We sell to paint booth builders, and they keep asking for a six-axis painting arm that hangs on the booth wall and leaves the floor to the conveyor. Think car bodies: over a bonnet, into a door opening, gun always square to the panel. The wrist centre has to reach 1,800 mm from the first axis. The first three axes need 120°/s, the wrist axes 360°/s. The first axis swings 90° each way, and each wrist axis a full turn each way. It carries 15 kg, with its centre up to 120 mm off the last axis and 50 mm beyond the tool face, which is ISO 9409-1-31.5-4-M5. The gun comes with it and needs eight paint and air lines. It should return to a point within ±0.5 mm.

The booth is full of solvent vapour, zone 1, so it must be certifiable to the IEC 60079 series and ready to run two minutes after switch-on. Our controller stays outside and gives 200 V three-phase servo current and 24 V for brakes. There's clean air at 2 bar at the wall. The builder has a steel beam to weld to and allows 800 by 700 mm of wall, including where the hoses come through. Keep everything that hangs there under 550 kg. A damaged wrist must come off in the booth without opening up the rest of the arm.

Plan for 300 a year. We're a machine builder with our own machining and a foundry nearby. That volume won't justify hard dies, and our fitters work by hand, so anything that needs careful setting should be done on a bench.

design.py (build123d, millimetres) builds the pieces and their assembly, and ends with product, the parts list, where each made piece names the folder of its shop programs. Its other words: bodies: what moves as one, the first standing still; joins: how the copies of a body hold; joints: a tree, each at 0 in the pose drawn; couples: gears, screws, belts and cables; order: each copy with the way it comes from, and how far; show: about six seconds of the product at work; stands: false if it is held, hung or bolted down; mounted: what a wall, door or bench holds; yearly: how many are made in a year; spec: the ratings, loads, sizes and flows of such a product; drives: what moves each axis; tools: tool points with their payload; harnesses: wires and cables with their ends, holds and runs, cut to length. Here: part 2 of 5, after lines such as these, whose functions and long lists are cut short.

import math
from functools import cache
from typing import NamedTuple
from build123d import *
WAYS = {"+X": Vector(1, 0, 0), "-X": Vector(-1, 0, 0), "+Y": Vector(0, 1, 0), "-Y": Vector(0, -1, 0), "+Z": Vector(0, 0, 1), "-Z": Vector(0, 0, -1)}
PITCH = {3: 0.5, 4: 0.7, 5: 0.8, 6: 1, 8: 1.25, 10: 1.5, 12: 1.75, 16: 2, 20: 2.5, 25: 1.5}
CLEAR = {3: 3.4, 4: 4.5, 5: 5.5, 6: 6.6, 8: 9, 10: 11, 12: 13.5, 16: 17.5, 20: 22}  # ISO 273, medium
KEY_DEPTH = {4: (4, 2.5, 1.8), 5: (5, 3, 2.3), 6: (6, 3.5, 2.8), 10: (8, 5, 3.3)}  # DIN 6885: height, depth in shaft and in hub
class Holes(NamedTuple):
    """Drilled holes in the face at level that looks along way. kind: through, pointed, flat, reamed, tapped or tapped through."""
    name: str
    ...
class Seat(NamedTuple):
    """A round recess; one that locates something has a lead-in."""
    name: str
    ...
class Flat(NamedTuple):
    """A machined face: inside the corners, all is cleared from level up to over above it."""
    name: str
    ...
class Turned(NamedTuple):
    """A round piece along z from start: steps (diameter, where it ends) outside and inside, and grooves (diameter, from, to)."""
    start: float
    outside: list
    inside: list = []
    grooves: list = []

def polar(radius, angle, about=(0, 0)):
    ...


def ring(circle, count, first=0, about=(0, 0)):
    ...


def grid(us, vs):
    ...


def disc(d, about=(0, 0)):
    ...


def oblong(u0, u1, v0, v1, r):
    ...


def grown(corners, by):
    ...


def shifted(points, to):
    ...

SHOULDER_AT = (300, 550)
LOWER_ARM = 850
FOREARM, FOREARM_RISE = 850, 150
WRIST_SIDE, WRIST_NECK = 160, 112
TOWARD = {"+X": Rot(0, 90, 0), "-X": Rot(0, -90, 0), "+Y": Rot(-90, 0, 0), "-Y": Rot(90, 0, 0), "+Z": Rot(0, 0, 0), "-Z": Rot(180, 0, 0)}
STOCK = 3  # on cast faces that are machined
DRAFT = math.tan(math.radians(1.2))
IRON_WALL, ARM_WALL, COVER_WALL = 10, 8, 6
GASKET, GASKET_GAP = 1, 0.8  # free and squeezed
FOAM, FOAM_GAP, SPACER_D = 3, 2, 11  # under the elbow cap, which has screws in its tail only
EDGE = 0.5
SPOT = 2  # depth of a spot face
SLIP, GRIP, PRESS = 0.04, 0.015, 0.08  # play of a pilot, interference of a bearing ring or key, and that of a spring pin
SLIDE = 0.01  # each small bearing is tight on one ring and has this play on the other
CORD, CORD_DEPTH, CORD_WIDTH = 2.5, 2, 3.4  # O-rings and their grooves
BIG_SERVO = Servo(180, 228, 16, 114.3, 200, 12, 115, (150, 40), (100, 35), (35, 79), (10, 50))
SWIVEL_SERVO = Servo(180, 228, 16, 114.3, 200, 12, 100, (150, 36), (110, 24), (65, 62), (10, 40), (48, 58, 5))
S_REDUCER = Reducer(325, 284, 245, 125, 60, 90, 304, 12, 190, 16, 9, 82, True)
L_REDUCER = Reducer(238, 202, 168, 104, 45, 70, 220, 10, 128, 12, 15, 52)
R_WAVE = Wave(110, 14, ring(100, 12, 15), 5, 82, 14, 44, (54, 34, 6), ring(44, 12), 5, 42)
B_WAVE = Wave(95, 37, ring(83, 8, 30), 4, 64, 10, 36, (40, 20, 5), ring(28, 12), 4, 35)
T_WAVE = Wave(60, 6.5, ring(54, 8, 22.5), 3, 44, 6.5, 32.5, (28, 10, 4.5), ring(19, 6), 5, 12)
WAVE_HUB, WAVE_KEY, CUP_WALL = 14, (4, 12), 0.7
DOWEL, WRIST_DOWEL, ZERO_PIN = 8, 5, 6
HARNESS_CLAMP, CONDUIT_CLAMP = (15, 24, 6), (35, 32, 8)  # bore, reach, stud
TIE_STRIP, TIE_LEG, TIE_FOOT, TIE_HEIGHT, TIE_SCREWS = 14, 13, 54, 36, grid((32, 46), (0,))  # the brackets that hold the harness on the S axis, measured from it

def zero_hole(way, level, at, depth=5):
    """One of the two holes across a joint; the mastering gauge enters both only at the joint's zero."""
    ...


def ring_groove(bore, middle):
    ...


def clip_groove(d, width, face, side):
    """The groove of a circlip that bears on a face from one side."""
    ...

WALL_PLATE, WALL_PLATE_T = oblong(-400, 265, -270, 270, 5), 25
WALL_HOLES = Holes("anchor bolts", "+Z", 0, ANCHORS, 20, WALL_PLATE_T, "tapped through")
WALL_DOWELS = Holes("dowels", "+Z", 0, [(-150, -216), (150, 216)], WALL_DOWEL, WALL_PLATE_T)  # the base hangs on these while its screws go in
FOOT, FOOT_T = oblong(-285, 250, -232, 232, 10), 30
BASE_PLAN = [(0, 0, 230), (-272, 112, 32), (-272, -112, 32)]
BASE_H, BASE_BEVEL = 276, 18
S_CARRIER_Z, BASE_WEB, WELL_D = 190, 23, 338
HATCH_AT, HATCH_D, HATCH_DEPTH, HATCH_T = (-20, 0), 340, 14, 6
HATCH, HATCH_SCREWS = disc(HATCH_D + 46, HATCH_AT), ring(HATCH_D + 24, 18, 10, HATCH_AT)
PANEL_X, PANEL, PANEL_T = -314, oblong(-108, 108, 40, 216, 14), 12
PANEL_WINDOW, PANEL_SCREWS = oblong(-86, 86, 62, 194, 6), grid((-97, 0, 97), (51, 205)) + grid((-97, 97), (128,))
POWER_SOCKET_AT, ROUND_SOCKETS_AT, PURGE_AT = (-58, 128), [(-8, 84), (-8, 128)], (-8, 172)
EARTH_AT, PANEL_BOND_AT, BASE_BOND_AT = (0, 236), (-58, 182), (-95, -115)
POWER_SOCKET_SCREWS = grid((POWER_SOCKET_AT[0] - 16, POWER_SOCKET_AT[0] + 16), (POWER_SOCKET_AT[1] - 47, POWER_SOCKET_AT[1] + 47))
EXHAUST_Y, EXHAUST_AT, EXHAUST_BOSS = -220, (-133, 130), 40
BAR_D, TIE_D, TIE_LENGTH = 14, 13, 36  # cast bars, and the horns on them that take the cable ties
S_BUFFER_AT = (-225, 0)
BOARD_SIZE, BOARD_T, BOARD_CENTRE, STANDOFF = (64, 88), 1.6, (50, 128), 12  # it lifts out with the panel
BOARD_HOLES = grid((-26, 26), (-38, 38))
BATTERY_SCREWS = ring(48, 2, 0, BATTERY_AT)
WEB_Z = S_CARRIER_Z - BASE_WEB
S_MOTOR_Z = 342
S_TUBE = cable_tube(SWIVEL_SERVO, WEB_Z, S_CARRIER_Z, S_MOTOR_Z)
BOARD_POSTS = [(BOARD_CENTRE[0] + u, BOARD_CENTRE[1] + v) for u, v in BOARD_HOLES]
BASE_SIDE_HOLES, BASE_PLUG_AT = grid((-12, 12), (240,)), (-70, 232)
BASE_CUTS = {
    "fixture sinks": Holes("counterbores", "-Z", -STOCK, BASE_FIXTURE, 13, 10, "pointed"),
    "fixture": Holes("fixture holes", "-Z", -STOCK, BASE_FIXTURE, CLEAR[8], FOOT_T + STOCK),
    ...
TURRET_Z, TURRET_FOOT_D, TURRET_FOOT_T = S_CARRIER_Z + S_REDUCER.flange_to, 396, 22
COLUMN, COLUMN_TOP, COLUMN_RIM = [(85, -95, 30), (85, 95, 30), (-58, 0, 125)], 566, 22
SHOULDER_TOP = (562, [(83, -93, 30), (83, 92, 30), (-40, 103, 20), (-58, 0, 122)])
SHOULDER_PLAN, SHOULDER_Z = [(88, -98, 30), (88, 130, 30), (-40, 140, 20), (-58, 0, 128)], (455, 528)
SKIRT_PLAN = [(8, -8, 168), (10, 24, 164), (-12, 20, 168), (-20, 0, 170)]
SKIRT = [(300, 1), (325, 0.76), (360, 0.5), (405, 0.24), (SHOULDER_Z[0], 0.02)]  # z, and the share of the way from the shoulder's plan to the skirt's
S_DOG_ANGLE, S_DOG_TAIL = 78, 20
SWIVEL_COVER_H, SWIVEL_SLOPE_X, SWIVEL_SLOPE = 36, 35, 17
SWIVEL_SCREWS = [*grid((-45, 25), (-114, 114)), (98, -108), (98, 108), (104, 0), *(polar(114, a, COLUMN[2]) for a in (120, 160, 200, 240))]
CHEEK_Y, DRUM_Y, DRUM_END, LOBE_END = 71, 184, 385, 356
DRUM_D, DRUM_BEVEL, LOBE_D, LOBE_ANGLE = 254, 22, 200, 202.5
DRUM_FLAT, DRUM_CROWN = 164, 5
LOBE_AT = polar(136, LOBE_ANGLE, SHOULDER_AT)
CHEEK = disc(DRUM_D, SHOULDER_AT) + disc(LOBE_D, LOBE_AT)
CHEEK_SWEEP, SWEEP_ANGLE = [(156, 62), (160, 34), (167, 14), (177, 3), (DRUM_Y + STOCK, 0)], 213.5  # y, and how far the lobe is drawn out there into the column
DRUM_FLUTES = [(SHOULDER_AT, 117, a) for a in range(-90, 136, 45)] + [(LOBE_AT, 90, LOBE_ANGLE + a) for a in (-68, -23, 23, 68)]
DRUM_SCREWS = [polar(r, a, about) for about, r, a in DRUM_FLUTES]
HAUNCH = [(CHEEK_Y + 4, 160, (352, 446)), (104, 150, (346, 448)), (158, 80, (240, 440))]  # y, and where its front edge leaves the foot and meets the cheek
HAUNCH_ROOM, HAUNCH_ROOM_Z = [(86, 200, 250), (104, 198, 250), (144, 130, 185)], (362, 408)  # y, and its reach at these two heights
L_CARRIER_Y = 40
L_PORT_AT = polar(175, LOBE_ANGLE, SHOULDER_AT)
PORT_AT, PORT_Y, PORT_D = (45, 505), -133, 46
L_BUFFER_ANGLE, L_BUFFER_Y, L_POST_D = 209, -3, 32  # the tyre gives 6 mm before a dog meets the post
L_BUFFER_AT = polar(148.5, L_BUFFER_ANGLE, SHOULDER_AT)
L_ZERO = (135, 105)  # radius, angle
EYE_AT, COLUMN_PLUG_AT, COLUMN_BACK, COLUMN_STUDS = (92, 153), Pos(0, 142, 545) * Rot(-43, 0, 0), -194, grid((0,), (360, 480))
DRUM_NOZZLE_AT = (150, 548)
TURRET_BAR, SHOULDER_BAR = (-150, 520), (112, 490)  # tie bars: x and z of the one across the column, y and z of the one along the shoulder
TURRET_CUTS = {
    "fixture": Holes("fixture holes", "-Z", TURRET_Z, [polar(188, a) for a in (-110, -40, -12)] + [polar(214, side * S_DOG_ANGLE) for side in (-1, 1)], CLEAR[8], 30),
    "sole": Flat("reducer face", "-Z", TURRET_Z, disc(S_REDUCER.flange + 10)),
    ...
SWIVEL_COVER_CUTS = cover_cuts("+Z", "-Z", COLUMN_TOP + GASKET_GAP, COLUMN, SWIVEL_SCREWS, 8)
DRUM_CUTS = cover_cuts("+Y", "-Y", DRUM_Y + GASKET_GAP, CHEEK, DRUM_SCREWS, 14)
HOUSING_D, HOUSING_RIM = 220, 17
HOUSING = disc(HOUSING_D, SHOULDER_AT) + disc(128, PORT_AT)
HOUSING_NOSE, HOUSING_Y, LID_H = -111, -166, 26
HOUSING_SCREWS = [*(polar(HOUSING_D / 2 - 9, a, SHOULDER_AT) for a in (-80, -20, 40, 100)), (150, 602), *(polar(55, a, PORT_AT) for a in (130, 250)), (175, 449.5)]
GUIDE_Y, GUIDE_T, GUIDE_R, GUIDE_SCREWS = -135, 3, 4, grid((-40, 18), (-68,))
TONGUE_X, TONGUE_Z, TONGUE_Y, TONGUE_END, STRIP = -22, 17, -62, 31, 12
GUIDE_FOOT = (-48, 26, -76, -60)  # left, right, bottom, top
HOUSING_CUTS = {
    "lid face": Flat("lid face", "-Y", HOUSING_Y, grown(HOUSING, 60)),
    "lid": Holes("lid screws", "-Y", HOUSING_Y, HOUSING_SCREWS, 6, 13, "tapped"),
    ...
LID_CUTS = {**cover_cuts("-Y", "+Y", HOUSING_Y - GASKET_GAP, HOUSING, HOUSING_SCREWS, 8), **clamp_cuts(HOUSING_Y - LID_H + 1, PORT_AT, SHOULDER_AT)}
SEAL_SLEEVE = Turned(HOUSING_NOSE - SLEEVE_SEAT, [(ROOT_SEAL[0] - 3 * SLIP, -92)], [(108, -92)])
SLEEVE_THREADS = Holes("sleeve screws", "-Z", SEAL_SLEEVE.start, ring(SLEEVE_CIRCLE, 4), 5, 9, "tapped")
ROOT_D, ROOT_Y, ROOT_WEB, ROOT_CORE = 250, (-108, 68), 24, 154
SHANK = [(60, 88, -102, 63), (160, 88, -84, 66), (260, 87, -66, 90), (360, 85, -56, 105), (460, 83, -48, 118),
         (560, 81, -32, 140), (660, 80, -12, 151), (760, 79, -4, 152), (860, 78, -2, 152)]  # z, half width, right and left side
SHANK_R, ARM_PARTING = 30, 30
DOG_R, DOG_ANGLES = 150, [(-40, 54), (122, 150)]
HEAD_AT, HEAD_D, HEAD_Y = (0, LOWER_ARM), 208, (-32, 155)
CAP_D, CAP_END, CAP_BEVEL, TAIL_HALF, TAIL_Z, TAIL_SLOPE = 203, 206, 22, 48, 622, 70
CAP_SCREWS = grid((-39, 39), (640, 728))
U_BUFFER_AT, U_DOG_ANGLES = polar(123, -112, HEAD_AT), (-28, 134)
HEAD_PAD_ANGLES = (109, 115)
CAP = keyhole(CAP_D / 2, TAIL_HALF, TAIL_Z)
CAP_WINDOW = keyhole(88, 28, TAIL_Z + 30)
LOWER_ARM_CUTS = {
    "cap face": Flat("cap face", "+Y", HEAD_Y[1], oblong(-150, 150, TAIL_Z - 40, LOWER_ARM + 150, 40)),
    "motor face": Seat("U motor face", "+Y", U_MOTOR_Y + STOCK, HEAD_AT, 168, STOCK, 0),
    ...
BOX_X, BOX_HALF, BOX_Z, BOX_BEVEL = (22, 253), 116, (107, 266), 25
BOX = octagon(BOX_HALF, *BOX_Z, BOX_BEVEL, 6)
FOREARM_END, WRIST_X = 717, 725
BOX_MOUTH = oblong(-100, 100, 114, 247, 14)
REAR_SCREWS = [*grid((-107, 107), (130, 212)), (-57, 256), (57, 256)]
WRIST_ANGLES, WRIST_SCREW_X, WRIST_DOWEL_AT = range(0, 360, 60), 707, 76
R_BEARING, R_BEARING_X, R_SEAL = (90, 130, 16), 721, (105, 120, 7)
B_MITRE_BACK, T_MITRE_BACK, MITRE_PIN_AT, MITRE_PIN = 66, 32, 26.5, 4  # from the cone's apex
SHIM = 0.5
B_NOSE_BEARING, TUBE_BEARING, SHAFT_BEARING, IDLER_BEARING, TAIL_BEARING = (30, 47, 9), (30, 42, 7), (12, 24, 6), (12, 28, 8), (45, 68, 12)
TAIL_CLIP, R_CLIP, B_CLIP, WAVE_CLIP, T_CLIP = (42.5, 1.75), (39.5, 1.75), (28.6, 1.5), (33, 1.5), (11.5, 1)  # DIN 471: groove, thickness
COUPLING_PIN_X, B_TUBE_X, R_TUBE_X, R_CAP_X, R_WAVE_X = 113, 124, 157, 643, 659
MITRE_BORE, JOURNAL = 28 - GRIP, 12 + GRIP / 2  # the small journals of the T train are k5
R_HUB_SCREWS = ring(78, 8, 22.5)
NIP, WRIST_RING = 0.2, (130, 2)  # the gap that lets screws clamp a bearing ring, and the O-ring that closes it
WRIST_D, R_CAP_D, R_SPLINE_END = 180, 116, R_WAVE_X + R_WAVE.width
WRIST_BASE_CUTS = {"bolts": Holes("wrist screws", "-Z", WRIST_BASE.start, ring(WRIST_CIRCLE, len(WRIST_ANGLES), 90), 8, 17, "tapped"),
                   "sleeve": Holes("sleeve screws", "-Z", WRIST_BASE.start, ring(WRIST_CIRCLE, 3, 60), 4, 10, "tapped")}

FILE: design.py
R_SLEEVE_CUTS = {"spline": Holes("circular spline screws", "-Z", R_SPLINE_END, R_WAVE.holes, R_WAVE.screw, 14, "tapped"),
                 "wrist": Holes("wrist screws", "-Z", FOREARM_END, WRIST_BASE_CUTS["bolts"].at, CLEAR[8], WRIST_X - FOREARM_END),
                 "dowel": Holes("wrist dowel", "-Z", FOREARM_END, [(WRIST_DOWEL_AT, 0)], DOWEL + SLIP, WRIST_X - FOREARM_END),
                 "sinks": Holes("counterbores", "-Z", FOREARM_END, WRIST_BASE_CUTS["sleeve"].at, 8, 4.5, "flat"),
                 "bolts": Holes("sleeve screws", "-Z", FOREARM_END + 4.5, WRIST_BASE_CUTS["sleeve"].at, CLEAR[4], 3.5)}
R_CAP = Turned(R_CAP_X, [(R_CAP_D - SLIP, R_WAVE_X)], [(TAIL_BEARING[1] + SLIDE, R_CAP_X + TAIL_BEARING[2]), (62, R_WAVE_X - 1.5), (86, R_WAVE_X)], [ring_groove(R_CAP_D, 653)])
R_CAP_HOLES = Holes("circular spline screws", "-Z", R_CAP_X, R_WAVE.holes, CLEAR[R_WAVE.screw], R_WAVE_X - R_CAP_X)
RETAINER_T, RETAINER_BORE = 3, 62  # the plate that shuts the tail bearing in, and so locates the R tube

# ---------------------------------------------------------------- wrist housings
DOME_ROOT, DOME_END = 749.5 - FOREARM, -112
DOME = [((DOME_ROOT, -87), (DOME_ROOT, 87)), ((-92, -87), (-55, 68)), ((-81, -88), (-12, 37)), ((-69, -92), (30, -2)),
        ((-60, -100), (56, -54)), ((-58, DOME_END - STOCK), (58, DOME_END - STOCK))]  # inner and outer end of each round section
B_BEARING, B_BEARING_Y, B_SEAL = (35, 95, 15), 85, (95, 106, 7)  # RU66, and a slim seal that is made to order
B_OUTER_SCREWS, B_INNER_SCREWS = B_WAVE.holes, ring(45, 8, 22.5)
B_WAVE_Y = B_BEARING_Y - B_WAVE.width
DOME_PLUG_AT, DOME_PLUG_Z = (-21, -22), 64
SPINDLE_FACE = 114
R_HOUSING_CUTS = {
    "end": Flat("spigot end", "-X", R_BEARING_X + NIP - FOREARM, disc(150)),
    "bore": Seat("hub pilot", "-X", R_BEARING_X + NIP - FOREARM, (0, 0), 66, 42),
    "hub": Holes("hub screws", "-X", R_BEARING_X + NIP - FOREARM, R_HUB_SCREWS, 5, 12, "tapped"),
    "face": Flat("seal face", "-Y", DOME_END, disc(170)),
    "seal": Seat("seal seat", "-Y", DOME_END, (0, 0), B_SEAL[1], 8),
    "bearing": Seat("B bearing and reducer seat", "-Y", DOME_END + 8, (0, 0), B_BEARING[1], -B_WAVE_Y - DOME_END - 8),
    "gear": Seat("gear passage", "-Y", -B_WAVE_Y, (0, 0), 68, 19, 0),
    "ring": Holes("bearing screws", "-Y", -B_WAVE_Y, B_OUTER_SCREWS, 4, 13.5, "tapped"),
    "plug spot": Holes("spot face", "+Z", DOME_PLUG_Z + 8, [DOME_PLUG_AT], 16, 8, "flat"),
    "plug": Holes("grease plug", "+Z", DOME_PLUG_Z, [DOME_PLUG_AT], 10, 16, "tapped through"),
    "r zero": zero_hole("+Z", 87, (DOME_ROOT + 6, 0), 7), "b zero": zero_hole("+Z", 60, (0, -95))}
SEAL_RING = Turned(R_BEARING_X + R_BEARING[2], [(R_SEAL[0], FOREARM + DOME_ROOT)], [(R_BEARING[0] + 3 * SLIP, FOREARM + DOME_ROOT)])
ELBOW_SCREWS = grid((-16, 16), (-34, 34))  # this joint face is closed with liquid gasket, which is not drawn
CROSS_SPAN = T_MITRE_BACK + SHAFT_BEARING[2], WRIST_SIDE - T_MITRE_BACK - SHAFT_BEARING[2]
TIP_BEARING, HEEL_BEARING, B_NOSE, B_CUP_END = (17, 26, 5), (17, 30, 7), (40, 73), B_WAVE_Y + B_WAVE.length  # the input gear runs on the spindle's nose
B_SPINDLE = Turned(B_NOSE[0], [(TIP_BEARING[0] - SLIDE, B_NOSE[1] + SHIM), (B_WAVE.boss[1] - SLIP, B_CUP_END), (B_BEARING[0], 100), (56, 101), (93.5, 104.5),
                               (B_SEAL[0], SPINDLE_FACE), (34, WRIST_SIDE - T_MITRE_BACK)],
                   [(14, CROSS_SPAN[1] - 2), (20, CROSS_SPAN[1]), (SHAFT_BEARING[1] + SLIDE, WRIST_SIDE - T_MITRE_BACK)])
B_INPUT_KEY, B_INPUT_GROOVE = (*WAVE_KEY, B_WAVE.bore, B_WAVE_Y + WAVE_HUB / 2), clip_groove(*WAVE_CLIP, B_WAVE_Y + WAVE_HUB, 1)
ELBOW_DOWELS, NECK_DOWEL = ring(78, 2, 22.5), [(0, -37)]
B_SPINDLE_CUTS = {"sinks": Holes("counterbores", "+Z", SPINDLE_FACE, B_INNER_SCREWS, 8, 5, "flat"),
                  "bolts": Holes("bearing screws", "+Z", SPINDLE_FACE - 5, B_INNER_SCREWS, CLEAR[4], 9),
                  "access": Holes("screw access", "+Z", SPINDLE_FACE, ring(83, 8), 7.5, 13),
                  "housing": Holes("housing screws", "+Z", SPINDLE_FACE, ELBOW_SCREWS, 6, 13, "tapped through"),
                  "dowels": Holes("dowels", "+Z", SPINDLE_FACE, ELBOW_DOWELS, WRIST_DOWEL, 6, "reamed"),
                  "cup": Holes("flexspline screws", "-Z", B_CUP_END, B_WAVE.boss_holes, B_WAVE.boss_screw, 8.5, "tapped")}
CROSS_SHAFT = Turned(14, [(JOURNAL, CROSS_SPAN[0] + SHIM), (13, CROSS_SPAN[1] - SHIM), (JOURNAL, WRIST_SIDE - 14)])
IDLER_SHAFT = Turned(14, [(JOURNAL, T_MITRE_BACK + 8 + SHIM), (15, WRIST_NECK - T_MITRE_BACK - 8 - SHIM), (JOURNAL, WRIST_NECK - 14)])
MITRE_ROOM, NECK_ROOM, SLEEVE_SHOULDER = 43, 40, T_MITRE_BACK + 3
KNUCKLE_D, NECK_D, NECK_SEAM, KNUCKLE_FACE = 104, 94, WRIST_NECK / 2, WRIST_SIDE - SPINDLE_FACE
IDLER_SLEEVE = Turned(T_MITRE_BACK, [(NECK_ROOM - 1, SLEEVE_SHOULDER), (48 - SLIP, WRIST_NECK - SLEEVE_SHOULDER), (NECK_ROOM - 1, WRIST_NECK - T_MITRE_BACK)],
                      [(28 + SLIDE, T_MITRE_BACK + 8), (24, WRIST_NECK - T_MITRE_BACK - 8), (28 + SLIDE, WRIST_NECK - T_MITRE_BACK)],
                      [ring_groove(48, NECK_SEAM + side) for side in (-7, 7)])
# The knuckle is a mitred elbow with flat cheeks; its outer corner is cut off by a long slope, which a flat cover shuts.
SLOPE_ANGLE, SLOPE_FACE, KNUCKLE_HALF, KNUCKLE_BEVEL, KNUCKLE_STEP = 38, 23, 48, 16, 44
KNUCKLE_COVER, KNUCKLE_COVER_T, KNUCKLE_SCREWS, KNUCKLE_RING = oblong(-44, 58, -28, 28, 10), 7, grid((-33, 47), (-18, 18)), 38
CORNER_D, CORNER_FACE, CORNER_BORE, CORNER_SCREWS = 60, 36, 36, ring(48, 4, 45)
B_CORNER, T_CORNER = Rot(0, 0, -SLOPE_ANGLE) * Rot(90, 0, 0), Rot(0, 135, 0)
NECK_SCREWS = grid((-31, 31), (-13, 13))
SNOUT_Z, FLANGE_CAP_SCREWS = 60, ring(72, 8, 22.5)
T_BORE, T_FLOOR, T_COLLAR, T_COLLAR_Z = 64, 22, 80, 56
EGG = [(0, -49), (31, -38), (50, -11), (55, 22), (53, 44), (47, SNOUT_Z + STOCK)]  # the T housing's radius along its axis


def corner_cuts(frame, face, corners, at, depth):
    """The gear inspection port on the outside of a wrist corner."""
    return {"corner face": Flat("cover face", "+Z", face, grown(corners, 25), 12, frame),
            "corner bore": Seat("inspection port", "+Z", face, (0, 0), CORNER_BORE, face + 4, 1, frame),
            "corner": Holes("cover screws", "+Z", face, at, 4, depth, "tapped", frame)}


B_HOUSING_CUTS = {
    "face": Flat("spindle face", "+Y", KNUCKLE_FACE, disc(170)),
    "gear": Seat("gear room", "+Y", KNUCKLE_FACE, (0, 0), MITRE_ROOM, KNUCKLE_FACE - 8, 0),
    "bolts": Holes("spindle screws", "+Y", KNUCKLE_FACE, ELBOW_SCREWS, CLEAR[6], 21),
    "dowels": Holes("dowels", "+Y", KNUCKLE_FACE, ELBOW_DOWELS, WRIST_DOWEL, 7, "reamed"),
    "sinks": Holes("counterbores", "-Y", -52, ELBOW_SCREWS, 11, 52 + KNUCKLE_FACE - 20, "flat"),
    "neck face": Flat("neck face", "+X", NECK_SEAM, disc(160)),
    "sleeve": Seat("sleeve seat", "+X", NECK_SEAM, (0, 0), 48, NECK_SEAM - SLEEVE_SHOULDER),
    "neck gear": Seat("gear room", "+X", SLEEVE_SHOULDER, (0, 0), NECK_ROOM, SLEEVE_SHOULDER - 8, 0),
    "neck": Holes("neck screws", "+X", NECK_SEAM, NECK_SCREWS, 6, 14, "tapped"),
    "neck dowel": Holes("dowel", "+X", NECK_SEAM, NECK_DOWEL, WRIST_DOWEL, 6, "reamed"),
    "plug": Holes("grease port", "+Z", KNUCKLE_HALF, [(29, -6)], 10, 13, "tapped"),
    "plug way": Holes("grease passage", "+Z", KNUCKLE_HALF, [(29, -6)], 5, 31, "pointed"),
    "zero": zero_hole("+Z", KNUCKLE_HALF, (0, KNUCKLE_FACE - 9)),
    "ring": Seat("O-ring recess", "+Z", SLOPE_FACE, (0, 0), KNUCKLE_RING + 2 * CORD + 1, CORD_DEPTH, 0, B_CORNER),
    **corner_cuts(B_CORNER, SLOPE_FACE, KNUCKLE_COVER, KNUCKLE_SCREWS, 10.5)}
KNUCKLE_COVER_CUTS = {"sinks": Holes("counterbores", "+Z", KNUCKLE_COVER_T, KNUCKLE_SCREWS, 8, 4, "flat"),
                      "bolts": Holes("cover screws", "+Z", KNUCKLE_COVER_T - 4, KNUCKLE_SCREWS, CLEAR[4], KNUCKLE_COVER_T - 4)}
T_SEAM = NECK_SEAM - WRIST_NECK
NECK_GAP = 3  # between the milled side of the neck and the R housing's seal rim, which it sweeps over
T_HOUSING_CUTS = {
    "neck face": Flat("neck face", "-X", T_SEAM, disc(160)),
    "sleeve": Seat("sleeve seat", "-X", T_SEAM, (0, 0), 48, -T_SEAM - SLEEVE_SHOULDER),
    "neck gear": Seat("gear room", "-X", -SLEEVE_SHOULDER, (0, 0), NECK_ROOM, SLEEVE_SHOULDER - 8, 0),
    "relief": Flat("relief", "+Y", WRIST_SIDE + DOME_END - NECK_GAP, oblong(T_SEAM - 14, T_SEAM + 14, -34, 34, 11)),
    "bolts": Holes("neck screws", "-X", T_SEAM, NECK_SCREWS, CLEAR[6], 20),
    "neck dowel": Holes("dowel", "-X", T_SEAM, NECK_DOWEL, WRIST_DOWEL, 7, "reamed"),
    "sinks": Holes("counterbores", "+X", 50, NECK_SCREWS, 11, 50 - T_SEAM - 19, "flat"),
    "face": Flat("cap face", "+Z", SNOUT_Z, disc(150)),
    "collar": Seat("collar recess", "+Z", SNOUT_Z, (0, 0), T_COLLAR + 1, SNOUT_Z - T_COLLAR_Z, 0),
    "cap seat": Seat("reducer seat", "+Z", T_COLLAR_Z, (0, 0), T_BORE, T_COLLAR_Z - T_FLOOR),
    "gear": Seat("gear room", "+Z", T_FLOOR, (0, 0), MITRE_ROOM, T_FLOOR - 8, 0),
    "cap": Holes("cap screws", "+Z", T_COLLAR_Z, FLANGE_CAP_SCREWS, 4, 11, "tapped"),
    **corner_cuts(T_CORNER, CORNER_FACE, disc(CORNER_D), CORNER_SCREWS, 9.5)}
CORNER_COVER = Turned(-9, [(CORNER_BORE - 2 * SLIP, 0), (CORNER_D, 8)], [], [ring_groove(CORNER_BORE, -4.5)])
CORNER_COVER_CUTS = {"sinks": Holes("counterbores", "+Z", 8, CORNER_SCREWS, 8, 4, "flat"), "bolts": Holes("cover screws", "+Z", 4, CORNER_SCREWS, CLEAR[4], 4)}
FLANGE_Z, CAP_FACE, CAP_NOSE = 98, 77, 85
FLANGE_BEARING, FLANGE_SEAL, INPUT_BEARING, PILOT_BEARING = (30, 55, 10), (35, 47, 7), (25, 37, 7), (5, 11, 5)
FLANGE_BEARING_Z, INPUT_BEARING_Z = CAP_FACE - FLANGE_BEARING[2], 24
T_SPLINE_END, T_CUP_END, T_HUB_END = T_MITRE_BACK + T_WAVE.width, T_MITRE_BACK + T_WAVE.length, 72
T_PLATE = Turned(T_FLOOR + 0.5, [(T_BORE - 0.5, 27), (T_WAVE.spline - SLIP, T_MITRE_BACK)], [(34, INPUT_BEARING_Z), (INPUT_BEARING[1] + SLIDE, 31), (46, T_MITRE_BACK)])
T_PLATE_CUTS = {"sinks": Holes("counterbores", "-Z", T_PLATE.start, T_WAVE.holes, 6, 3, "flat"),
                "bolts": Holes("circular spline screws", "-Z", T_PLATE.start + 3, T_WAVE.holes, CLEAR[T_WAVE.screw], 6.5)}
T_SLEEVE = Turned(28, [(T_BORE - SLIP, T_COLLAR_Z), (T_COLLAR, SNOUT_Z), (FLANGE_BEARING[1] - SLIP, FLANGE_BEARING_Z)],
                  [(T_WAVE.spline, T_SPLINE_END), (47, FLANGE_BEARING_Z)], [ring_groove(T_BORE, 52), ring_groove(FLANGE_BEARING[1], 63.5)])
T_SLEEVE_CUTS = {"spline": Holes("circular spline screws", "-Z", T_SPLINE_END, T_WAVE.holes, T_WAVE.screw, 8, "tapped"),
                 "bolts": Holes("cap screws", "+Z", SNOUT_Z, FLANGE_CAP_SCREWS, CLEAR[4], SNOUT_Z - T_COLLAR_Z)}
T_INPUT = Turned(14, [(T_WAVE.bore - SLIDE, 50), (6.4, T_CUP_END), (PILOT_BEARING[0] - SLIDE, 70.5)], [], [clip_groove(*T_CLIP, T_MITRE_BACK + WAVE_HUB, 1)])
T_INPUT_KEY = (*WAVE_KEY, T_WAVE.bore, T_MITRE_BACK + WAVE_HUB / 2)
T_HUB = Turned(T_CUP_END - 1.5, [(37, FLANGE_BEARING_Z), (FLANGE_BEARING[0] - SLIDE, T_HUB_END)],
               [(T_WAVE.boss[0], T_CUP_END), (PILOT_BEARING[1] - GRIP, T_CUP_END + PILOT_BEARING[2]), (9.5, T_HUB_END)])
T_HUB_HOLES = Holes("flexspline screws", "-Z", T_CUP_END, T_WAVE.boss_holes, CLEAR[T_WAVE.boss_screw], T_HUB_END - T_CUP_END)
FLANGE_CAP = Turned(SNOUT_Z + NIP, [(84, CAP_FACE), (62, CAP_NOSE)], [(FLANGE_BEARING[1] + SLIDE, CAP_FACE), (FLANGE_SEAL[1], CAP_NOSE)])
FLANGE_CAP_CUTS = {"sinks": Holes("counterbores", "+Z", CAP_FACE, FLANGE_CAP_SCREWS, 8, 5, "flat"),
                   "bolts": Holes("cap screws", "+Z", CAP_FACE - 5, FLANGE_CAP_SCREWS, CLEAR[4], 12), "zero": zero_hole("+Z", CAP_FACE, (36, 0))}
# The tool face is ISO 9409-1-31.5-4-M5: 40 across, a 20 H7 recess, four M5 and one 5 H7 pin hole.
TOOL_FLANGE = Turned(T_HUB_END + NIP, [(FLANGE_BEARING[0] - SLIDE, CAP_FACE), (FLANGE_SEAL[0], CAP_NOSE + 1), (40, FLANGE_Z)])
TOOL_CIRCLE, TOOL_RECESS = 31.5, Seat("centring recess", "+Z", FLANGE_Z, (0, 0), 20, 5, EDGE)
TOOL_SCREWS = ring(TOOL_CIRCLE, 4, 45)
TOOL_FLANGE_CUTS = {"tool": Holes("tool screws", "+Z", FLANGE_Z, TOOL_SCREWS, 5, 9.3, "tapped"),
                    "dowels": Holes("dowel", "+Z", FLANGE_Z, ring(TOOL_CIRCLE, 1), WRIST_DOWEL, 7, "reamed"),
                    "cup": Holes("flexspline screws", "-Z", TOOL_FLANGE.start, T_WAVE.boss_holes, T_WAVE.boss_screw, 10, "tapped")}

# ---------------------------------------------------------------- paint equipment
GUN_BAR_T, GUN_REACH, GUN_ANGLE = 8, 122, 43
GUN_ON_BAR = Pos(GUN_REACH, 0, 0) * Rot(0, 0, GUN_ANGLE)
GUN_X, GUN_WIDTH, GUN_HEIGHT, GUN_SIDE = (-38, 8), 42, 40, -23
MANIFOLD_X, MANIFOLD_Y, MANIFOLD_Z = (-38, 0), (GUN_SIDE + GUN_WIDTH / 2, 28), (2, 36)  # the flushing valves and the paint regulator, beside the gun's body
AIR_CAP_D, AIR_CAP, HORN = 40, 23, 8
GUN_SCREWS = [(-16, GUN_SIDE), (1, GUN_SIDE)]
GUN_PORTS = [(20, 27), (20, 11), (6, 11), (GUN_SIDE + 13, 8), (GUN_SIDE - 13, 8), (6, 27), (GUN_SIDE + 13, 32), (GUN_SIDE - 13, 32)]
CENTRING_PLUG = Turned(-4, [(TOOL_RECESS.d - SLIP, 0), (12 + SLIP, GUN_BAR_T)])
BRACKET_X, BRACKET_Z, BRACKET_OUT, BRACKET_LIP, BRACKET_T = (114, 274), (128, 240), 62, 26, 2
VALVE_X, VALVE_Y, VALVE_Z, VALVE_FOOT = (155, 217), (-170, -BOX_HALF - 1 - BRACKET_T), (160, 232), 6
VALVE_PORTS = [(y, z) for z in (173, 189, 205, 221) for y in (-142, -158)]
FITTING_LENGTH, CLAMP_REACH = 22, CONDUIT_CLAMP[1]


# ---------------------------------------------------------------- sketches and features
def level(axis, at):
    """The sketch plane across an axis; its coordinates are the other two, in their order."""
    return {"X": Plane.YZ.offset(at), "Y": Plane.XZ.offset(-at), "Z": Plane.XY.offset(at)}[axis[-1]]


def spot(axis, at, point):
    return level(axis, at).from_local_coords((*point[:2], 0))


def arcs(corners):
    """Start, middle and end of the arc at each corner (u, v, radius), anticlockwise; a negative radius is a hollow corner."""
    normals = []
    for (u0, v0, r0), (u1, v1, r1) in zip(corners, corners[1:] + corners[:1]):
        normals.append(math.degrees(math.atan2(v1 - v0, u1 - u0) - math.acos((r0 - r1) / math.hypot(u1 - u0, v1 - v0))))
    found = []
    for k, (u, v, r) in enumerate(corners):
        sweep = (normals[k] - normals[k - 1]) % 360 - (360 if r < 0 else 0)
        found.append([polar(r, normals[k - 1] + sweep * part, (u, v)) for part in (0, 0.5, 1)])
    return found


def sketch(axis, at, corners):
    """A face of arcs and their tangents."""
    if len(corners) == 1:
        edges = [Edge.make_circle(corners[0][2], Plane((*corners[0][:2], 0)))]
    else:
        bends, edges = arcs(corners), []
        for bend, following in zip(bends, bends[1:] + bends[:1]):
            edges += [Edge.make_three_point_arc(*bend), Edge.make_line(bend[2], following[0])]
    return level(axis, at) * Face(Wire(edges))


def prism(axis, start, end, corners, mode=Mode.ADD):
    extrude(sketch(axis, start, corners), end - start, dir=WAYS["+" + axis], mode=mode)


def blend(axis, rows, mode=Mode.ADD, ruled=True):
    loft([sketch(axis, at, corners) for at, corners in rows], ruled=ruled, mode=mode)


def drafted(axis, start, end, corners, mode=Mode.ADD):
    """A prism that narrows toward its end, or a cut that widens."""
    change = abs(end - start) * DRAFT * (1 if mode == Mode.SUBTRACT else -1)
    blend(axis, [(start, corners), (end, grown(corners, change))], mode)


def barrel(axis, start, parting, end, corners):
    """A prism that narrows both ways from a mould's parting."""
    blend(axis, [(at, grown(corners, -abs(at - parting) * DRAFT)) for at in (start, parting, end)])


def bosses(axis, start, end, d, places, mode=Mode.ADD):
    extrude([sketch(axis, start, disc(d, at)) for at in places], end - start, dir=WAYS["+" + axis], mode=mode)


def spun(points):
    """A solid round z through points (radius, z)."""
    return Solid.revolve(Face(Wire.make_polygon([(r, 0, z) for r, z in points])), 360, Axis.Z)


def places(cut, rise=0):
    """Where each hole's mouth lies, with z out of the metal."""
    return [cut.frame * Pos(spot(cut.way, cut.level, at)) * TOWARD[cut.way] * Pos(0, 0, rise) for at in (cut.at if isinstance(cut, Holes) else [cut.at])]


def drilled_depth(cut):
    """How deep the drill's full diameter goes ahead of a tap or reamer."""
    return cut.depth + {"tapped": 2 * PITCH.get(cut.d, 0), "reamed": 1}.get(cut.kind, 0)


def machine(*cuts):
    """Cuts faces, seats and holes into the part in hand."""
    tools = []
    for cut in cuts:
        if isinstance(cut, Flat):
            tools += [cut.frame * Solid.extrude(sketch(cut.way, cut.level, cut.corners), WAYS[cut.way] * cut.over)]
        else:
            r = cut.d / 2
            if isinstance(cut, Seat):
                side = [(r + cut.lead, STOCK), (r + cut.lead, 0), (r, -cut.lead), (r, -cut.depth)] if cut.lead else [(r, STOCK), (r, -cut.depth)]
            else:
                side = [(r, 0), (r, -cut.depth)]
                if cut.kind in ("tapped", "reamed"):
                    core = r - (PITCH[cut.d] / 2 if cut.kind == "tapped" else 0.1)
                    side += [(core, -cut.depth), (core, -drilled_depth(cut))]
            point_depth = r / math.tan(math.radians(59)) if isinstance(cut, Holes) and cut.kind == "pointed" else 0
            tool = spun([(0, side[0][1]), *side, (0, side[-1][1] - point_depth)])
            tools += [place * tool for place in places(cut)]
    if tools:
        add(tools, mode=Mode.SUBTRACT)


def contour(start, steps, side):
    """Points (radius, z) along turned steps, with the proud edges broken; side is 1 outside and -1 in a bore."""
    points, z = [], start
    for k, (d, end) in enumerate(steps):
        r = d / 2
        before = side * (d - steps[k - 1][0]) if k else 9
        after = side * (d - steps[k + 1][0]) if k + 1 < len(steps) else 9
        points += [(r - side * EDGE, z), (r, z + EDGE)] if before > 3 * EDGE else [(r, z)]
        points += [(r, end - EDGE), (r - side * EDGE, end)] if after > 3 * EDGE else [(r, end)]
        z = end
    return points


def section(shape):
    """The outer and inner contour of a turned piece; a bore that stops short of the far end has a flat floor."""
    outside, end = contour(shape.start, shape.outside, 1), shape.outside[-1][1]
    if not shape.inside:
        return outside, [(0, shape.start), (0, end)]
    inside, (d, floor) = contour(shape.start, shape.inside, -1), shape.inside[-1]
    return outside, inside if floor == end else [*inside[:-2], (d / 2, floor), (0, floor), (0, end)]


def turn(shape):
    outside, inside = section(shape)
    revolve(Face(Wire.make_polygon([(r, 0, z) for r, z in outside + inside[::-1]])), Axis.Z)
    for sizes in shape.grooves:
        groove(*sizes)


def groove(d, start, end):
    add(spun([(d / 2, start), (d / 2 + 4, start), (d / 2 + 4, end), (d / 2, end)]), mode=Mode.SUBTRACT)


def keyway(width, bore, start, end):
    add(Solid.make_box(bore / 2 + KEY_DEPTH[width][2], width, end - start, Plane((0, -width / 2, start))), mode=Mode.SUBTRACT)


def hexagon(flats, start, end, mode=Mode.ADD):
    extrude(Face(Wire.make_polygon([(*at, start) for at in ring(flats / math.cos(math.pi / 6), 6)])), end - start, dir=(0, 0, 1), mode=mode)


def edges_at(builder, axis, *levels):
    """The edges that lie wholly at one of the levels."""
    k = "XYZ".index(axis)
    return [e for e in builder.edges() if any(all(abs(tuple(e @ t)[k] - at) < 0.01 for t in (0, 0.3, 1)) for at in levels)]


def flute(at, angle, r):
    """The recess round a cover screw, open toward angle."""
    return [(*polar(r - 8, angle, at), r), (*polar(r + 30, angle, at), r + 6)]


def outward(corners, at):
    """The angle from a point to the nearest place on an outline."""
    near = sketch("Z", 0, corners).outer_wire().closest_points(Vertex(*at, 0))[0]
    return math.degrees(math.atan2(near.Y - at[1], near.X - at[0]))


def clamp_boss(cuts, length, mode=Mode.ADD):
    for at in cuts["clamp"].at:
        blend("Y", [(cuts["clamp"].level + rise, disc(24 + 2 * rise * DRAFT, at)) for rise in (-SPOT, length)], mode)


def casting(skin, room, cuts):
    with BuildPart() as piece:
        add(skin)
        if room:
            add(room, mode=Mode.SUBTRACT)
        machine(*cuts.values())
    return piece.part


def plate(corners, thickness, windows=(), holes=()):
    """A flat piece on z = 0, with windows and holes (diameter, places)."""
    with BuildPart() as piece:
        prism("Z", 0, thickness, corners)
        for window in windows:
            prism("Z", 0, thickness, window, Mode.SUBTRACT)
        for d, at in holes:
            bosses("Z", 0, thickness, d, at, Mode.SUBTRACT)
    return piece.part


# ---------------------------------------------------------------- wall plate and base
def make_wall_plate():
    with BuildPart() as piece:
        prism("Z", -WALL_PLATE_T, 0, WALL_PLATE)
        machine(WALL_HOLES, WALL_DOWELS)
    return piece.part


@cache
def base_skin():
    shoulder = BASE_H - BASE_BEVEL
    with BuildPart() as skin:
        blend("Z", [(-STOCK, grown(BASE_PLAN, shoulder * DRAFT)), (shoulder, BASE_PLAN), (BASE_H, grown(BASE_PLAN, -BASE_BEVEL))])
        fillet(edges_at(skin, "Z", shoulder, BASE_H), 8)
        drafted("Z", -STOCK, FOOT_T, FOOT)
        prism("X", PANEL_X - STOCK, PANEL_X + 16, PANEL)
        bosses("X", PANEL_X - STOCK, PANEL_X + 16, 24, [EARTH_AT])
        bosses("Y", EXHAUST_Y - STOCK, -180, EXHAUST_BOSS, [EXHAUST_AT])
        bosses("Y", BASE_CUTS["clamp"].level, -225, 24, BASE_CUTS["clamp"].at)
        bosses("Y", 215, 226, 18, [BASE_PLUG_AT])
    return skin.part


@cache
def base_room():
    inner, ceiling = grown(BASE_PLAN, -IRON_WALL), BASE_H - IRON_WALL - 2
    with BuildPart() as room:
        blend("Z", [(FOOT_T, grown(inner, 5)), (ceiling - 10, inner), (ceiling, grown(inner, -10))])
        fillet(edges_at(room, "Z", FOOT_T), 6)
        prism("Z", WEB_Z - SPOT, BASE_H, disc(WELL_D + 2 * IRON_WALL), Mode.SUBTRACT)
        prism("X", PANEL_X, PANEL_X + 22, PANEL, Mode.SUBTRACT)
        prism("Z", BASE_H - 46, BASE_H, disc(36, S_BUFFER_AT) + disc(16, (-WELL_D / 2, 0)), Mode.SUBTRACT)
        bosses("Z", BASE_CUTS["bond"].level - SPOT, WEB_Z, 20, [BASE_BOND_AT], Mode.SUBTRACT)
        prism("Z", -STOCK - 1, FOOT_T + 1, disc(HATCH_D, HATCH_AT))
        prism("X", PANEL_X - STOCK - 1, PANEL_X + 30, PANEL_WINDOW)
        prism("Z", S_CARRIER_Z + 4, BASE_H + 1, disc(WELL_D))
        fillet(edges_at(room, "Z", S_CARRIER_Z + 4), 6)
    return room.part


def make_base():
    return casting(base_skin(), base_room(), BASE_CUTS)


POWER_CUTOUT = oblong(POWER_SOCKET_AT[0] - 20, POWER_SOCKET_AT[0] + 20, POWER_SOCKET_AT[1] - 39, POWER_SOCKET_AT[1] + 39, 4)
HATCH_PLATE = (HATCH, HATCH_T, [], [(CLEAR[6], HATCH_SCREWS)])
CONNECTOR_PANEL = (PANEL, PANEL_T, [POWER_CUTOUT])
PANEL_CUTS = {"bolts": Holes("panel screws", "-Z", 0, PANEL_SCREWS, CLEAR[6], PANEL_T),
              "power": Holes("socket screws", "-Z", 0, POWER_SOCKET_SCREWS, 4, 6.5, "tapped"),
              "round": Holes("round sockets", "-Z", 0, ROUND_SOCKETS_AT, 25, PANEL_T, "tapped through"),
              "purge": Holes("purge inlet", "-Z", 0, [PURGE_AT], 25, PANEL_T, "tapped through"),
              "posts": Holes("board posts", "+Z", PANEL_T, BOARD_POSTS, 3, 7, "tapped"),
              "battery": Holes("battery screws", "+Z", PANEL_T, BATTERY_SCREWS, 4, 7.5, "tapped"),
              "bond": Holes("earth lead", "+Z", PANEL_T, [PANEL_BOND_AT], 5, 8, "tapped")}
GASKETS = {  # outline, thickness, windows, screw holes
    "hatch": (HATCH, GASKET, [disc(HATCH_D, HATCH_AT)], [(CLEAR[6], HATCH_SCREWS)]),
    "panel": (PANEL, GASKET, [PANEL_WINDOW], [(CLEAR[6], PANEL_SCREWS)]),
    "swivel": (COLUMN, GASKET, [grown(COLUMN, -COLUMN_RIM)], [(CLEAR[6], SWIVEL_SCREWS)]),
    "drum": (CHEEK, GASKET, [[(*at, 33) for at in ring(170, 4, LOBE_ANGLE + 45, SHOULDER_AT)], disc(80, L_PORT_AT)], [(CLEAR[6], DRUM_SCREWS), (16, [DRUM_NOZZLE_AT])]),
    "lid": (HOUSING, GASKET, [grown(HOUSING, -HOUSING_RIM)], [(CLEAR[6], HOUSING_SCREWS)]),
    "cap": (CAP, FOAM, [CAP_WINDOW], [(SPACER_D, CAP_SCREWS)]),
    "rear": (BOX, GASKET, [BOX_MOUTH], [(CLEAR[6], REAR_SCREWS)])}


def make_hatch_plate():
    return plate(*HATCH_PLATE)


def make_connector_panel():
    with BuildPart() as piece:
        add(plate(*CONNECTOR_PANEL))
        machine(*PANEL_CUTS.values())
    return piece.part


def make_s_cable_tube():
    return turned_piece(S_TUBE)


def make_harness_bracket():
    t = GUIDE_T
    with BuildPart() as piece:
        with BuildSketch(Plane.XZ) as angle:
            Polygon((TIE_LEG, 0), (TIE_FOOT, 0), (TIE_FOOT, t), (TIE_LEG + t, t), (TIE_LEG + t, TIE_HEIGHT), (TIE_LEG, TIE_HEIGHT), align=None)
            fillet(angle.vertices().sort_by_distance((TIE_LEG + t, t, 0))[0], GUIDE_R)
            fillet(angle.vertices().sort_by_distance((TIE_LEG, 0, 0))[0], GUIDE_R + t)
        extrude(amount=TIE_STRIP / 2, both=True)
        bosses("Z", 0, t, CLEAR[6], TIE_SCREWS, Mode.SUBTRACT)
    return piece.part


def make_hatch_gasket():
    return plate(*GASKETS["hatch"])


def make_panel_gasket():
    return plate(*GASKETS["panel"])


def make_swivel_gasket():
    return plate(*GASKETS["swivel"])


def make_drum_gasket():
    return plate(*GASKETS["drum"])

def make_lid_gasket():
    return plate(*GASKETS["lid"])


def make_cap_gasket():
    return plate(*GASKETS["cap"])


def make_rear_gasket():
    return plate(*GASKETS["rear"])


def make_encoder_board():
    with BuildPart() as piece:
        Box(*BOARD_SIZE, BOARD_T, align=(Align.CENTER, Align.CENTER, Align.MIN))
        bosses("Z", 0, BOARD_T, 3.2, BOARD_HOLES, Mode.SUBTRACT)
    return piece.part


# ---------------------------------------------------------------- turret and its covers
def skirt_plan(share):
    return [tuple(a + share * (b - a) for a, b in zip(upper, lower)) for upper, lower in zip(SHOULDER_PLAN, SKIRT_PLAN)]


@cache
def turret_skin():
    rim, foot = TURRET_FOOT_D / 2, TURRET_Z + TURRET_FOOT_T
    skirt = [(z, skirt_plan(share)) for z, share in SKIRT]
    cheek = [(y, grown(disc(DRUM_D, SHOULDER_AT) + disc(LOBE_D, polar(reach, SWEEP_ANGLE, LOBE_AT)), (DRUM_Y - y) * DRAFT)) for y, reach in CHEEK_SWEEP]
    with BuildPart() as skin:
        add(spun([(0, TURRET_Z + 1), (rim, TURRET_Z + 1), (rim - 1, foot), (rim - 30, foot + 6), (0, foot + 6)]))
        fillet(edges_at(skin, "Z", foot), 5)
        prism("Z", TURRET_Z - STOCK, TURRET_Z + 2, disc(S_REDUCER.flange + 4))
        blend("Z", skirt, ruled=False)
        fillet(skin.edges(Select.NEW), 4)
        blend("Z", [skirt[-1], (SHOULDER_Z[1], SHOULDER_PLAN), SHOULDER_TOP])
        prism("Z", SHOULDER_Z[1], COLUMN_TOP + STOCK, COLUMN)
        blend("Y", [(CHEEK_Y, grown(cheek[0][1], (cheek[0][0] - CHEEK_Y) * DRAFT)), cheek[0]])
        blend("Y", cheek, ruled=False)
        blend("Y", [(y, [(toe, foot, 12), (*tip, 12), (100, 470, 12), (40, foot, 12)]) for y, toe, tip in HAUNCH])
        drafted("Y", -100, PORT_Y - STOCK, disc(102, PORT_AT))
        prism("Y", L_BUFFER_Y - SPOT, CHEEK_Y + 6, disc(L_POST_D, L_BUFFER_AT) + disc(46, polar(215, L_BUFFER_ANGLE, SHOULDER_AT)))
        prism("Y", CHEEK_Y, CHEEK_Y + 14, disc(14, polar(*L_ZERO, SHOULDER_AT)) + disc(26, polar(112, L_ZERO[1], SHOULDER_AT)))
        bosses("Z", LOBE_AT[1], TURRET_CUTS["eye"].level + SPOT, 36, [EYE_AT])
        add(COLUMN_PLUG_AT * spun([(0, -3), (16, -3), (9, 3), (0, 3)]))
        bosses("X", COLUMN_BACK, COLUMN_BACK + 10, 18, COLUMN_STUDS)
        bosses("X", 140, TURRET_CUTS["s fill"].level, 22, TURRET_CUTS["s fill"].at)
        for side in (-1, 1):
            dog = disc(16, polar(rim - 10, side * (S_DOG_ANGLE - S_DOG_TAIL))) + disc(24, polar(rim + 20, side * S_DOG_ANGLE)) + disc(30, polar(rim - 10, side * S_DOG_ANGLE))
            prism("Z", TURRET_Z + 1, foot, dog[::side])
    return skin.part


@cache
def turret_room():
    mouth, deck = grown(COLUMN, -COLUMN_RIM), S_MOTOR_Z + STOCK
    rows = [(z, grown(skirt_plan(share), -IRON_WALL)) for z, share in ((deck, 0.56), *SKIRT[-2:], (SHOULDER_Z[1] - 10, 0))]
    flange_y, (low, high) = L_CARRIER_Y + L_REDUCER.flange_to, HAUNCH_ROOM_Z
    with BuildPart() as room:
        blend("Z", [*rows, (COLUMN_TOP - 20, grown(SHOULDER_TOP[1], -IRON_WALL))])
        prism("Z", SHOULDER_Z[1], COLUMN_TOP + STOCK + 1, mouth)
        fillet(edges_at(room, "Z", deck), 6)
        bosses("Y", PORT_Y, PORT_Y + 23, 96, [PORT_AT], Mode.SUBTRACT)
        bosses("Y", -130, 130, BAR_D, [TURRET_BAR], Mode.SUBTRACT)
        bosses("Z", TURRET_BAR[1], TURRET_BAR[1] + TIE_LENGTH, TIE_D, [(TURRET_BAR[0], 0)], Mode.SUBTRACT)
        bosses("X", -120, -20, BAR_D, [SHOULDER_BAR], Mode.SUBTRACT)
        bosses("Y", PORT_Y - STOCK - 1, -90, PORT_D, [PORT_AT])
        prism("Z", TURRET_Z - STOCK - 1, TURRET_Z + 40, disc(S_REDUCER.case - 2 * STOCK))
        prism("Z", TURRET_Z, deck + 1, disc(SWIVEL_SERVO.pilot - 2 * STOCK))
        prism("Y", CHEEK_Y + IRON_WALL, 114, disc(80, L_PORT_AT) + disc(80, (60, 488)))
        bosses("Y", CHEEK_Y + IRON_WALL + 1, DRUM_Y + STOCK + 1, 78, [L_PORT_AT])
        prism("Y", CHEEK_Y + 15, DRUM_Y - 22, disc(60, L_PORT_AT) + disc(40, (152, 558)))
        blend("Y", [(y, [(toe, low, 12), (tip, high, 12), (80, high, 12), (80, low, 12)]) for y, toe, tip in HAUNCH_ROOM])
        for d, end in ((L_REDUCER.flange + 2, flange_y), (L_REDUCER.case, DRUM_Y - 26), (160, DRUM_Y - 18), (BIG_SERVO.pilot, DRUM_Y + 7)):
            bosses("Y", CHEEK_Y - 1, end - STOCK, d - 2 * STOCK, [SHOULDER_AT])
    return room.part


def make_turret():
    return casting(turret_skin(), turret_room(), TURRET_CUTS)


def low_cover(axis, face, sign, corners, height, screws, wall):
    """A shallow bevelled cover with a notch at each screw; with wall, the room inside it."""
    with BuildPart() as body:
        top = face + sign * (height - wall)
        blend(axis, [(face - sign * (STOCK + bool(wall)), grown(corners, -wall)), (top - sign * 10, grown(corners, -wall - 0.8)), (top, grown(corners, -wall - 10))])
        fillet(edges_at(body, axis, top, top - sign * 10), 5)
        for at in screws:
            floor = face - sign * 6 if wall else face + sign * (8 + SPOT)
            drafted(axis, floor, top + sign * 2, grown(flute(at, outward(corners, at), 11), wall * 0.8), Mode.SUBTRACT)
    return body.part


@cache
def swivel_cover_body(wall=0):
    face = COLUMN_TOP + GASKET_GAP
    with BuildPart() as body:
        add(low_cover("Z", face, 1, COLUMN, SWIVEL_COVER_H, SWIVEL_SCREWS, wall))
        split(bisect_by=Plane((SWIVEL_SLOPE_X, 0, face + SWIVEL_COVER_H - wall)).rotated((0, SWIVEL_SLOPE, 0)), keep=Keep.BOTTOM)
    return body.part


def make_swivel_cover():
    return casting(swivel_cover_body(), swivel_cover_body(COVER_WALL), SWIVEL_COVER_CUTS)


@cache
def drum_body(wall=0):
    face = DRUM_Y + GASKET_GAP
    start = face - STOCK - bool(wall)
    with BuildPart() as body:
        for corners, end in ((disc(DRUM_D, SHOULDER_AT), DRUM_END), (disc(DRUM_D - 3, SHOULDER_AT) + disc(LOBE_D, LOBE_AT), LOBE_END)):
            waist = -wall - (end - start) * DRAFT
            crown = DRUM_CROWN * (end == DRUM_END)
            shoulder, brow = end - crown - DRUM_BEVEL - wall / 2, end - crown - wall
            rows = [(start, grown(corners, -wall)), (shoulder, grown(corners, waist)), (brow, grown(corners, waist - DRUM_BEVEL + crown + wall / 2))]
            blend("Y", rows + [(end - wall, disc(DRUM_FLAT, SHOULDER_AT))] * bool(crown))
            if crown:
                fillet(edges_at(body, "Y", shoulder, brow), 10)
        for about, r, angle in DRUM_FLUTES:
            drafted("Y", start - 2 if wall else face + 14 + SPOT, DRUM_END + 2, grown(flute(polar(r, angle, about), angle, 15), wall * 0.8), Mode.SUBTRACT)
    return body.part


def make_shoulder_drum():
    return casting(drum_body(), drum_body(COVER_WALL), DRUM_CUTS)


@cache
def housing_skin():
    with BuildPart() as skin:
        drafted("Y", HOUSING_Y - STOCK, PORT_Y - 5, HOUSING)
        drafted("Y", PORT_Y - 8, HOUSING_NOSE + STOCK, disc(HOUSING_D - 3, SHOULDER_AT))
        drafted("Y", PORT_Y - 8, PORT_Y + STOCK, disc(100, PORT_AT))
    return skin.part


@cache
def housing_room():
    with BuildPart() as room:
        prism("Y", HOUSING_Y - STOCK - 1, PORT_Y - 13 - SPOT, grown(HOUSING, -HOUSING_RIM))
        prism("Y", PORT_Y - 20, HOUSING_NOSE - 17, disc(HOUSING_D - 2 * HOUSING_RIM - 2, SHOULDER_AT))
        bosses("Y", GUIDE_Y - SPOT, HOUSING_NOSE, 16, HOUSING_CUTS["bracket"].at, Mode.SUBTRACT)
        bosses("Y", PORT_Y - 20, HOUSING_NOSE + STOCK + 1, 100, [SHOULDER_AT])
        bosses("Y", PORT_Y - 20, PORT_Y + STOCK + 1, PORT_D, [PORT_AT])
    return room.part


def make_cable_housing():
    return casting(housing_skin(), housing_room(), HOUSING_CUTS)


@cache
def lid_body(wall=0):
    with BuildPart() as body:
        add(low_cover("Y", HOUSING_Y - GASKET_GAP, -1, HOUSING, LID_H, HOUSING_SCREWS, wall))
        if wall:
            clamp_boss(LID_CUTS, 13, Mode.SUBTRACT)
    return body.part


def make_housing_lid():
    return casting(lid_body(), lid_body(COVER_WALL), LID_CUTS)


def bracket_outline(bend, reach):
    """The cable bracket's foot, and its tongue laid flat so far beyond the bend."""
    left, right, bottom, top = GUIDE_FOOT
    half, hook = STRIP / 2, bend + reach
    return [(right - 3, bottom + 3, 3), (right - 3, top - 3, 3), (TONGUE_X + half + 3, -5, -3), (TONGUE_X + half + 3, hook - half - 3, -3), (TONGUE_END - 3, hook - half + 3, 3),
            (TONGUE_END - 3, hook + half - 3, 3), (TONGUE_X - half + 8, hook + half - 8, 8), (TONGUE_X - half - 3, top + 3, -3),
            (left + 3, top - 3, 3), (left + 3, bottom + 3, 3)]


def make_cable_bracket():
    t, axis_y, axis_z = GUIDE_T, GUIDE_Y + GUIDE_R, TONGUE_Z - GUIDE_T - GUIDE_R
    outline = bracket_outline(axis_z, TONGUE_Y - axis_y)
    with BuildPart() as tongue:
        prism("Z", TONGUE_Z - t, TONGUE_Z, shifted(outline, (0, axis_y - axis_z)))
        split(bisect_by=level("Y", axis_y), keep=Keep.BOTTOM)
    with BuildPart() as piece:
        prism("Y", GUIDE_Y - t, GUIDE_Y, outline)
        split(bisect_by=level("Z", axis_z), keep=Keep.BOTTOM)
        revolve(piece.faces().sort_by(Axis.Z)[-1], Axis((0, axis_y, axis_z), (-1, 0, 0)), 90)
        add(tongue.part)
        bosses("Y", GUIDE_Y - t, GUIDE_Y, CLEAR[6], GUIDE_SCREWS, Mode.SUBTRACT)
    return piece.part


def make_seal_sleeve():
    with BuildPart() as piece:
        turn(SEAL_SLEEVE)
        machine(SLEEVE_THREADS)
    return piece.part


# ---------------------------------------------------------------- lower arm and elbow cap
def shank():
    """Each half has draft from the parting."""
    for side, mode in ((1, Mode.ADD), (-1, Mode.INTERSECT)):
        rows = [(z, oblong(-half, half, right - 40 * (side > 0), left + 40 * (side < 0), SHANK_R)) for z, half, right, left in SHANK]
        blend("Z", [(z, [(x + math.copysign(1, x) * (1 - side * (y - ARM_PARTING) * DRAFT), y, r) for x, y, r in corners]) for z, corners in rows], mode, ruled=False)


@cache
def lower_arm_skin():
    with BuildPart() as skin:
        shank()
        barrel("Y", ROOT_Y[0], ARM_PARTING, ROOT_Y[1], disc(ROOT_D))
        barrel("Y", HEAD_Y[0], ARM_PARTING, HEAD_Y[1] + STOCK, disc(HEAD_D, HEAD_AT))
        prism("Y", HEAD_Y[1] - 20, HEAD_Y[1] + STOCK, oblong(-TAIL_HALF, TAIL_HALF, TAIL_Z, LOWER_ARM, 10))
        dog = Face(Wire.make_polygon([(115, -52, 0), (DOG_R, -34, 0), (DOG_R, 4, 0), (115, 52, 0)]))
        for start, end in DOG_ANGLES:
            revolve(dog.rotate(Axis.Y, -end), Axis.Y, end - start)
        drafted("Y", 14, HEAD_Y[0], disc(36, U_BUFFER_AT) + disc(46, HEAD_AT))
        prism("Y", 62, 82, [(*polar(HEAD_D / 2, angle, HEAD_AT), 2) for angle in HEAD_PAD_ANGLES])
        clamp_boss(LOWER_ARM_CUTS, 44)
    return skin.part
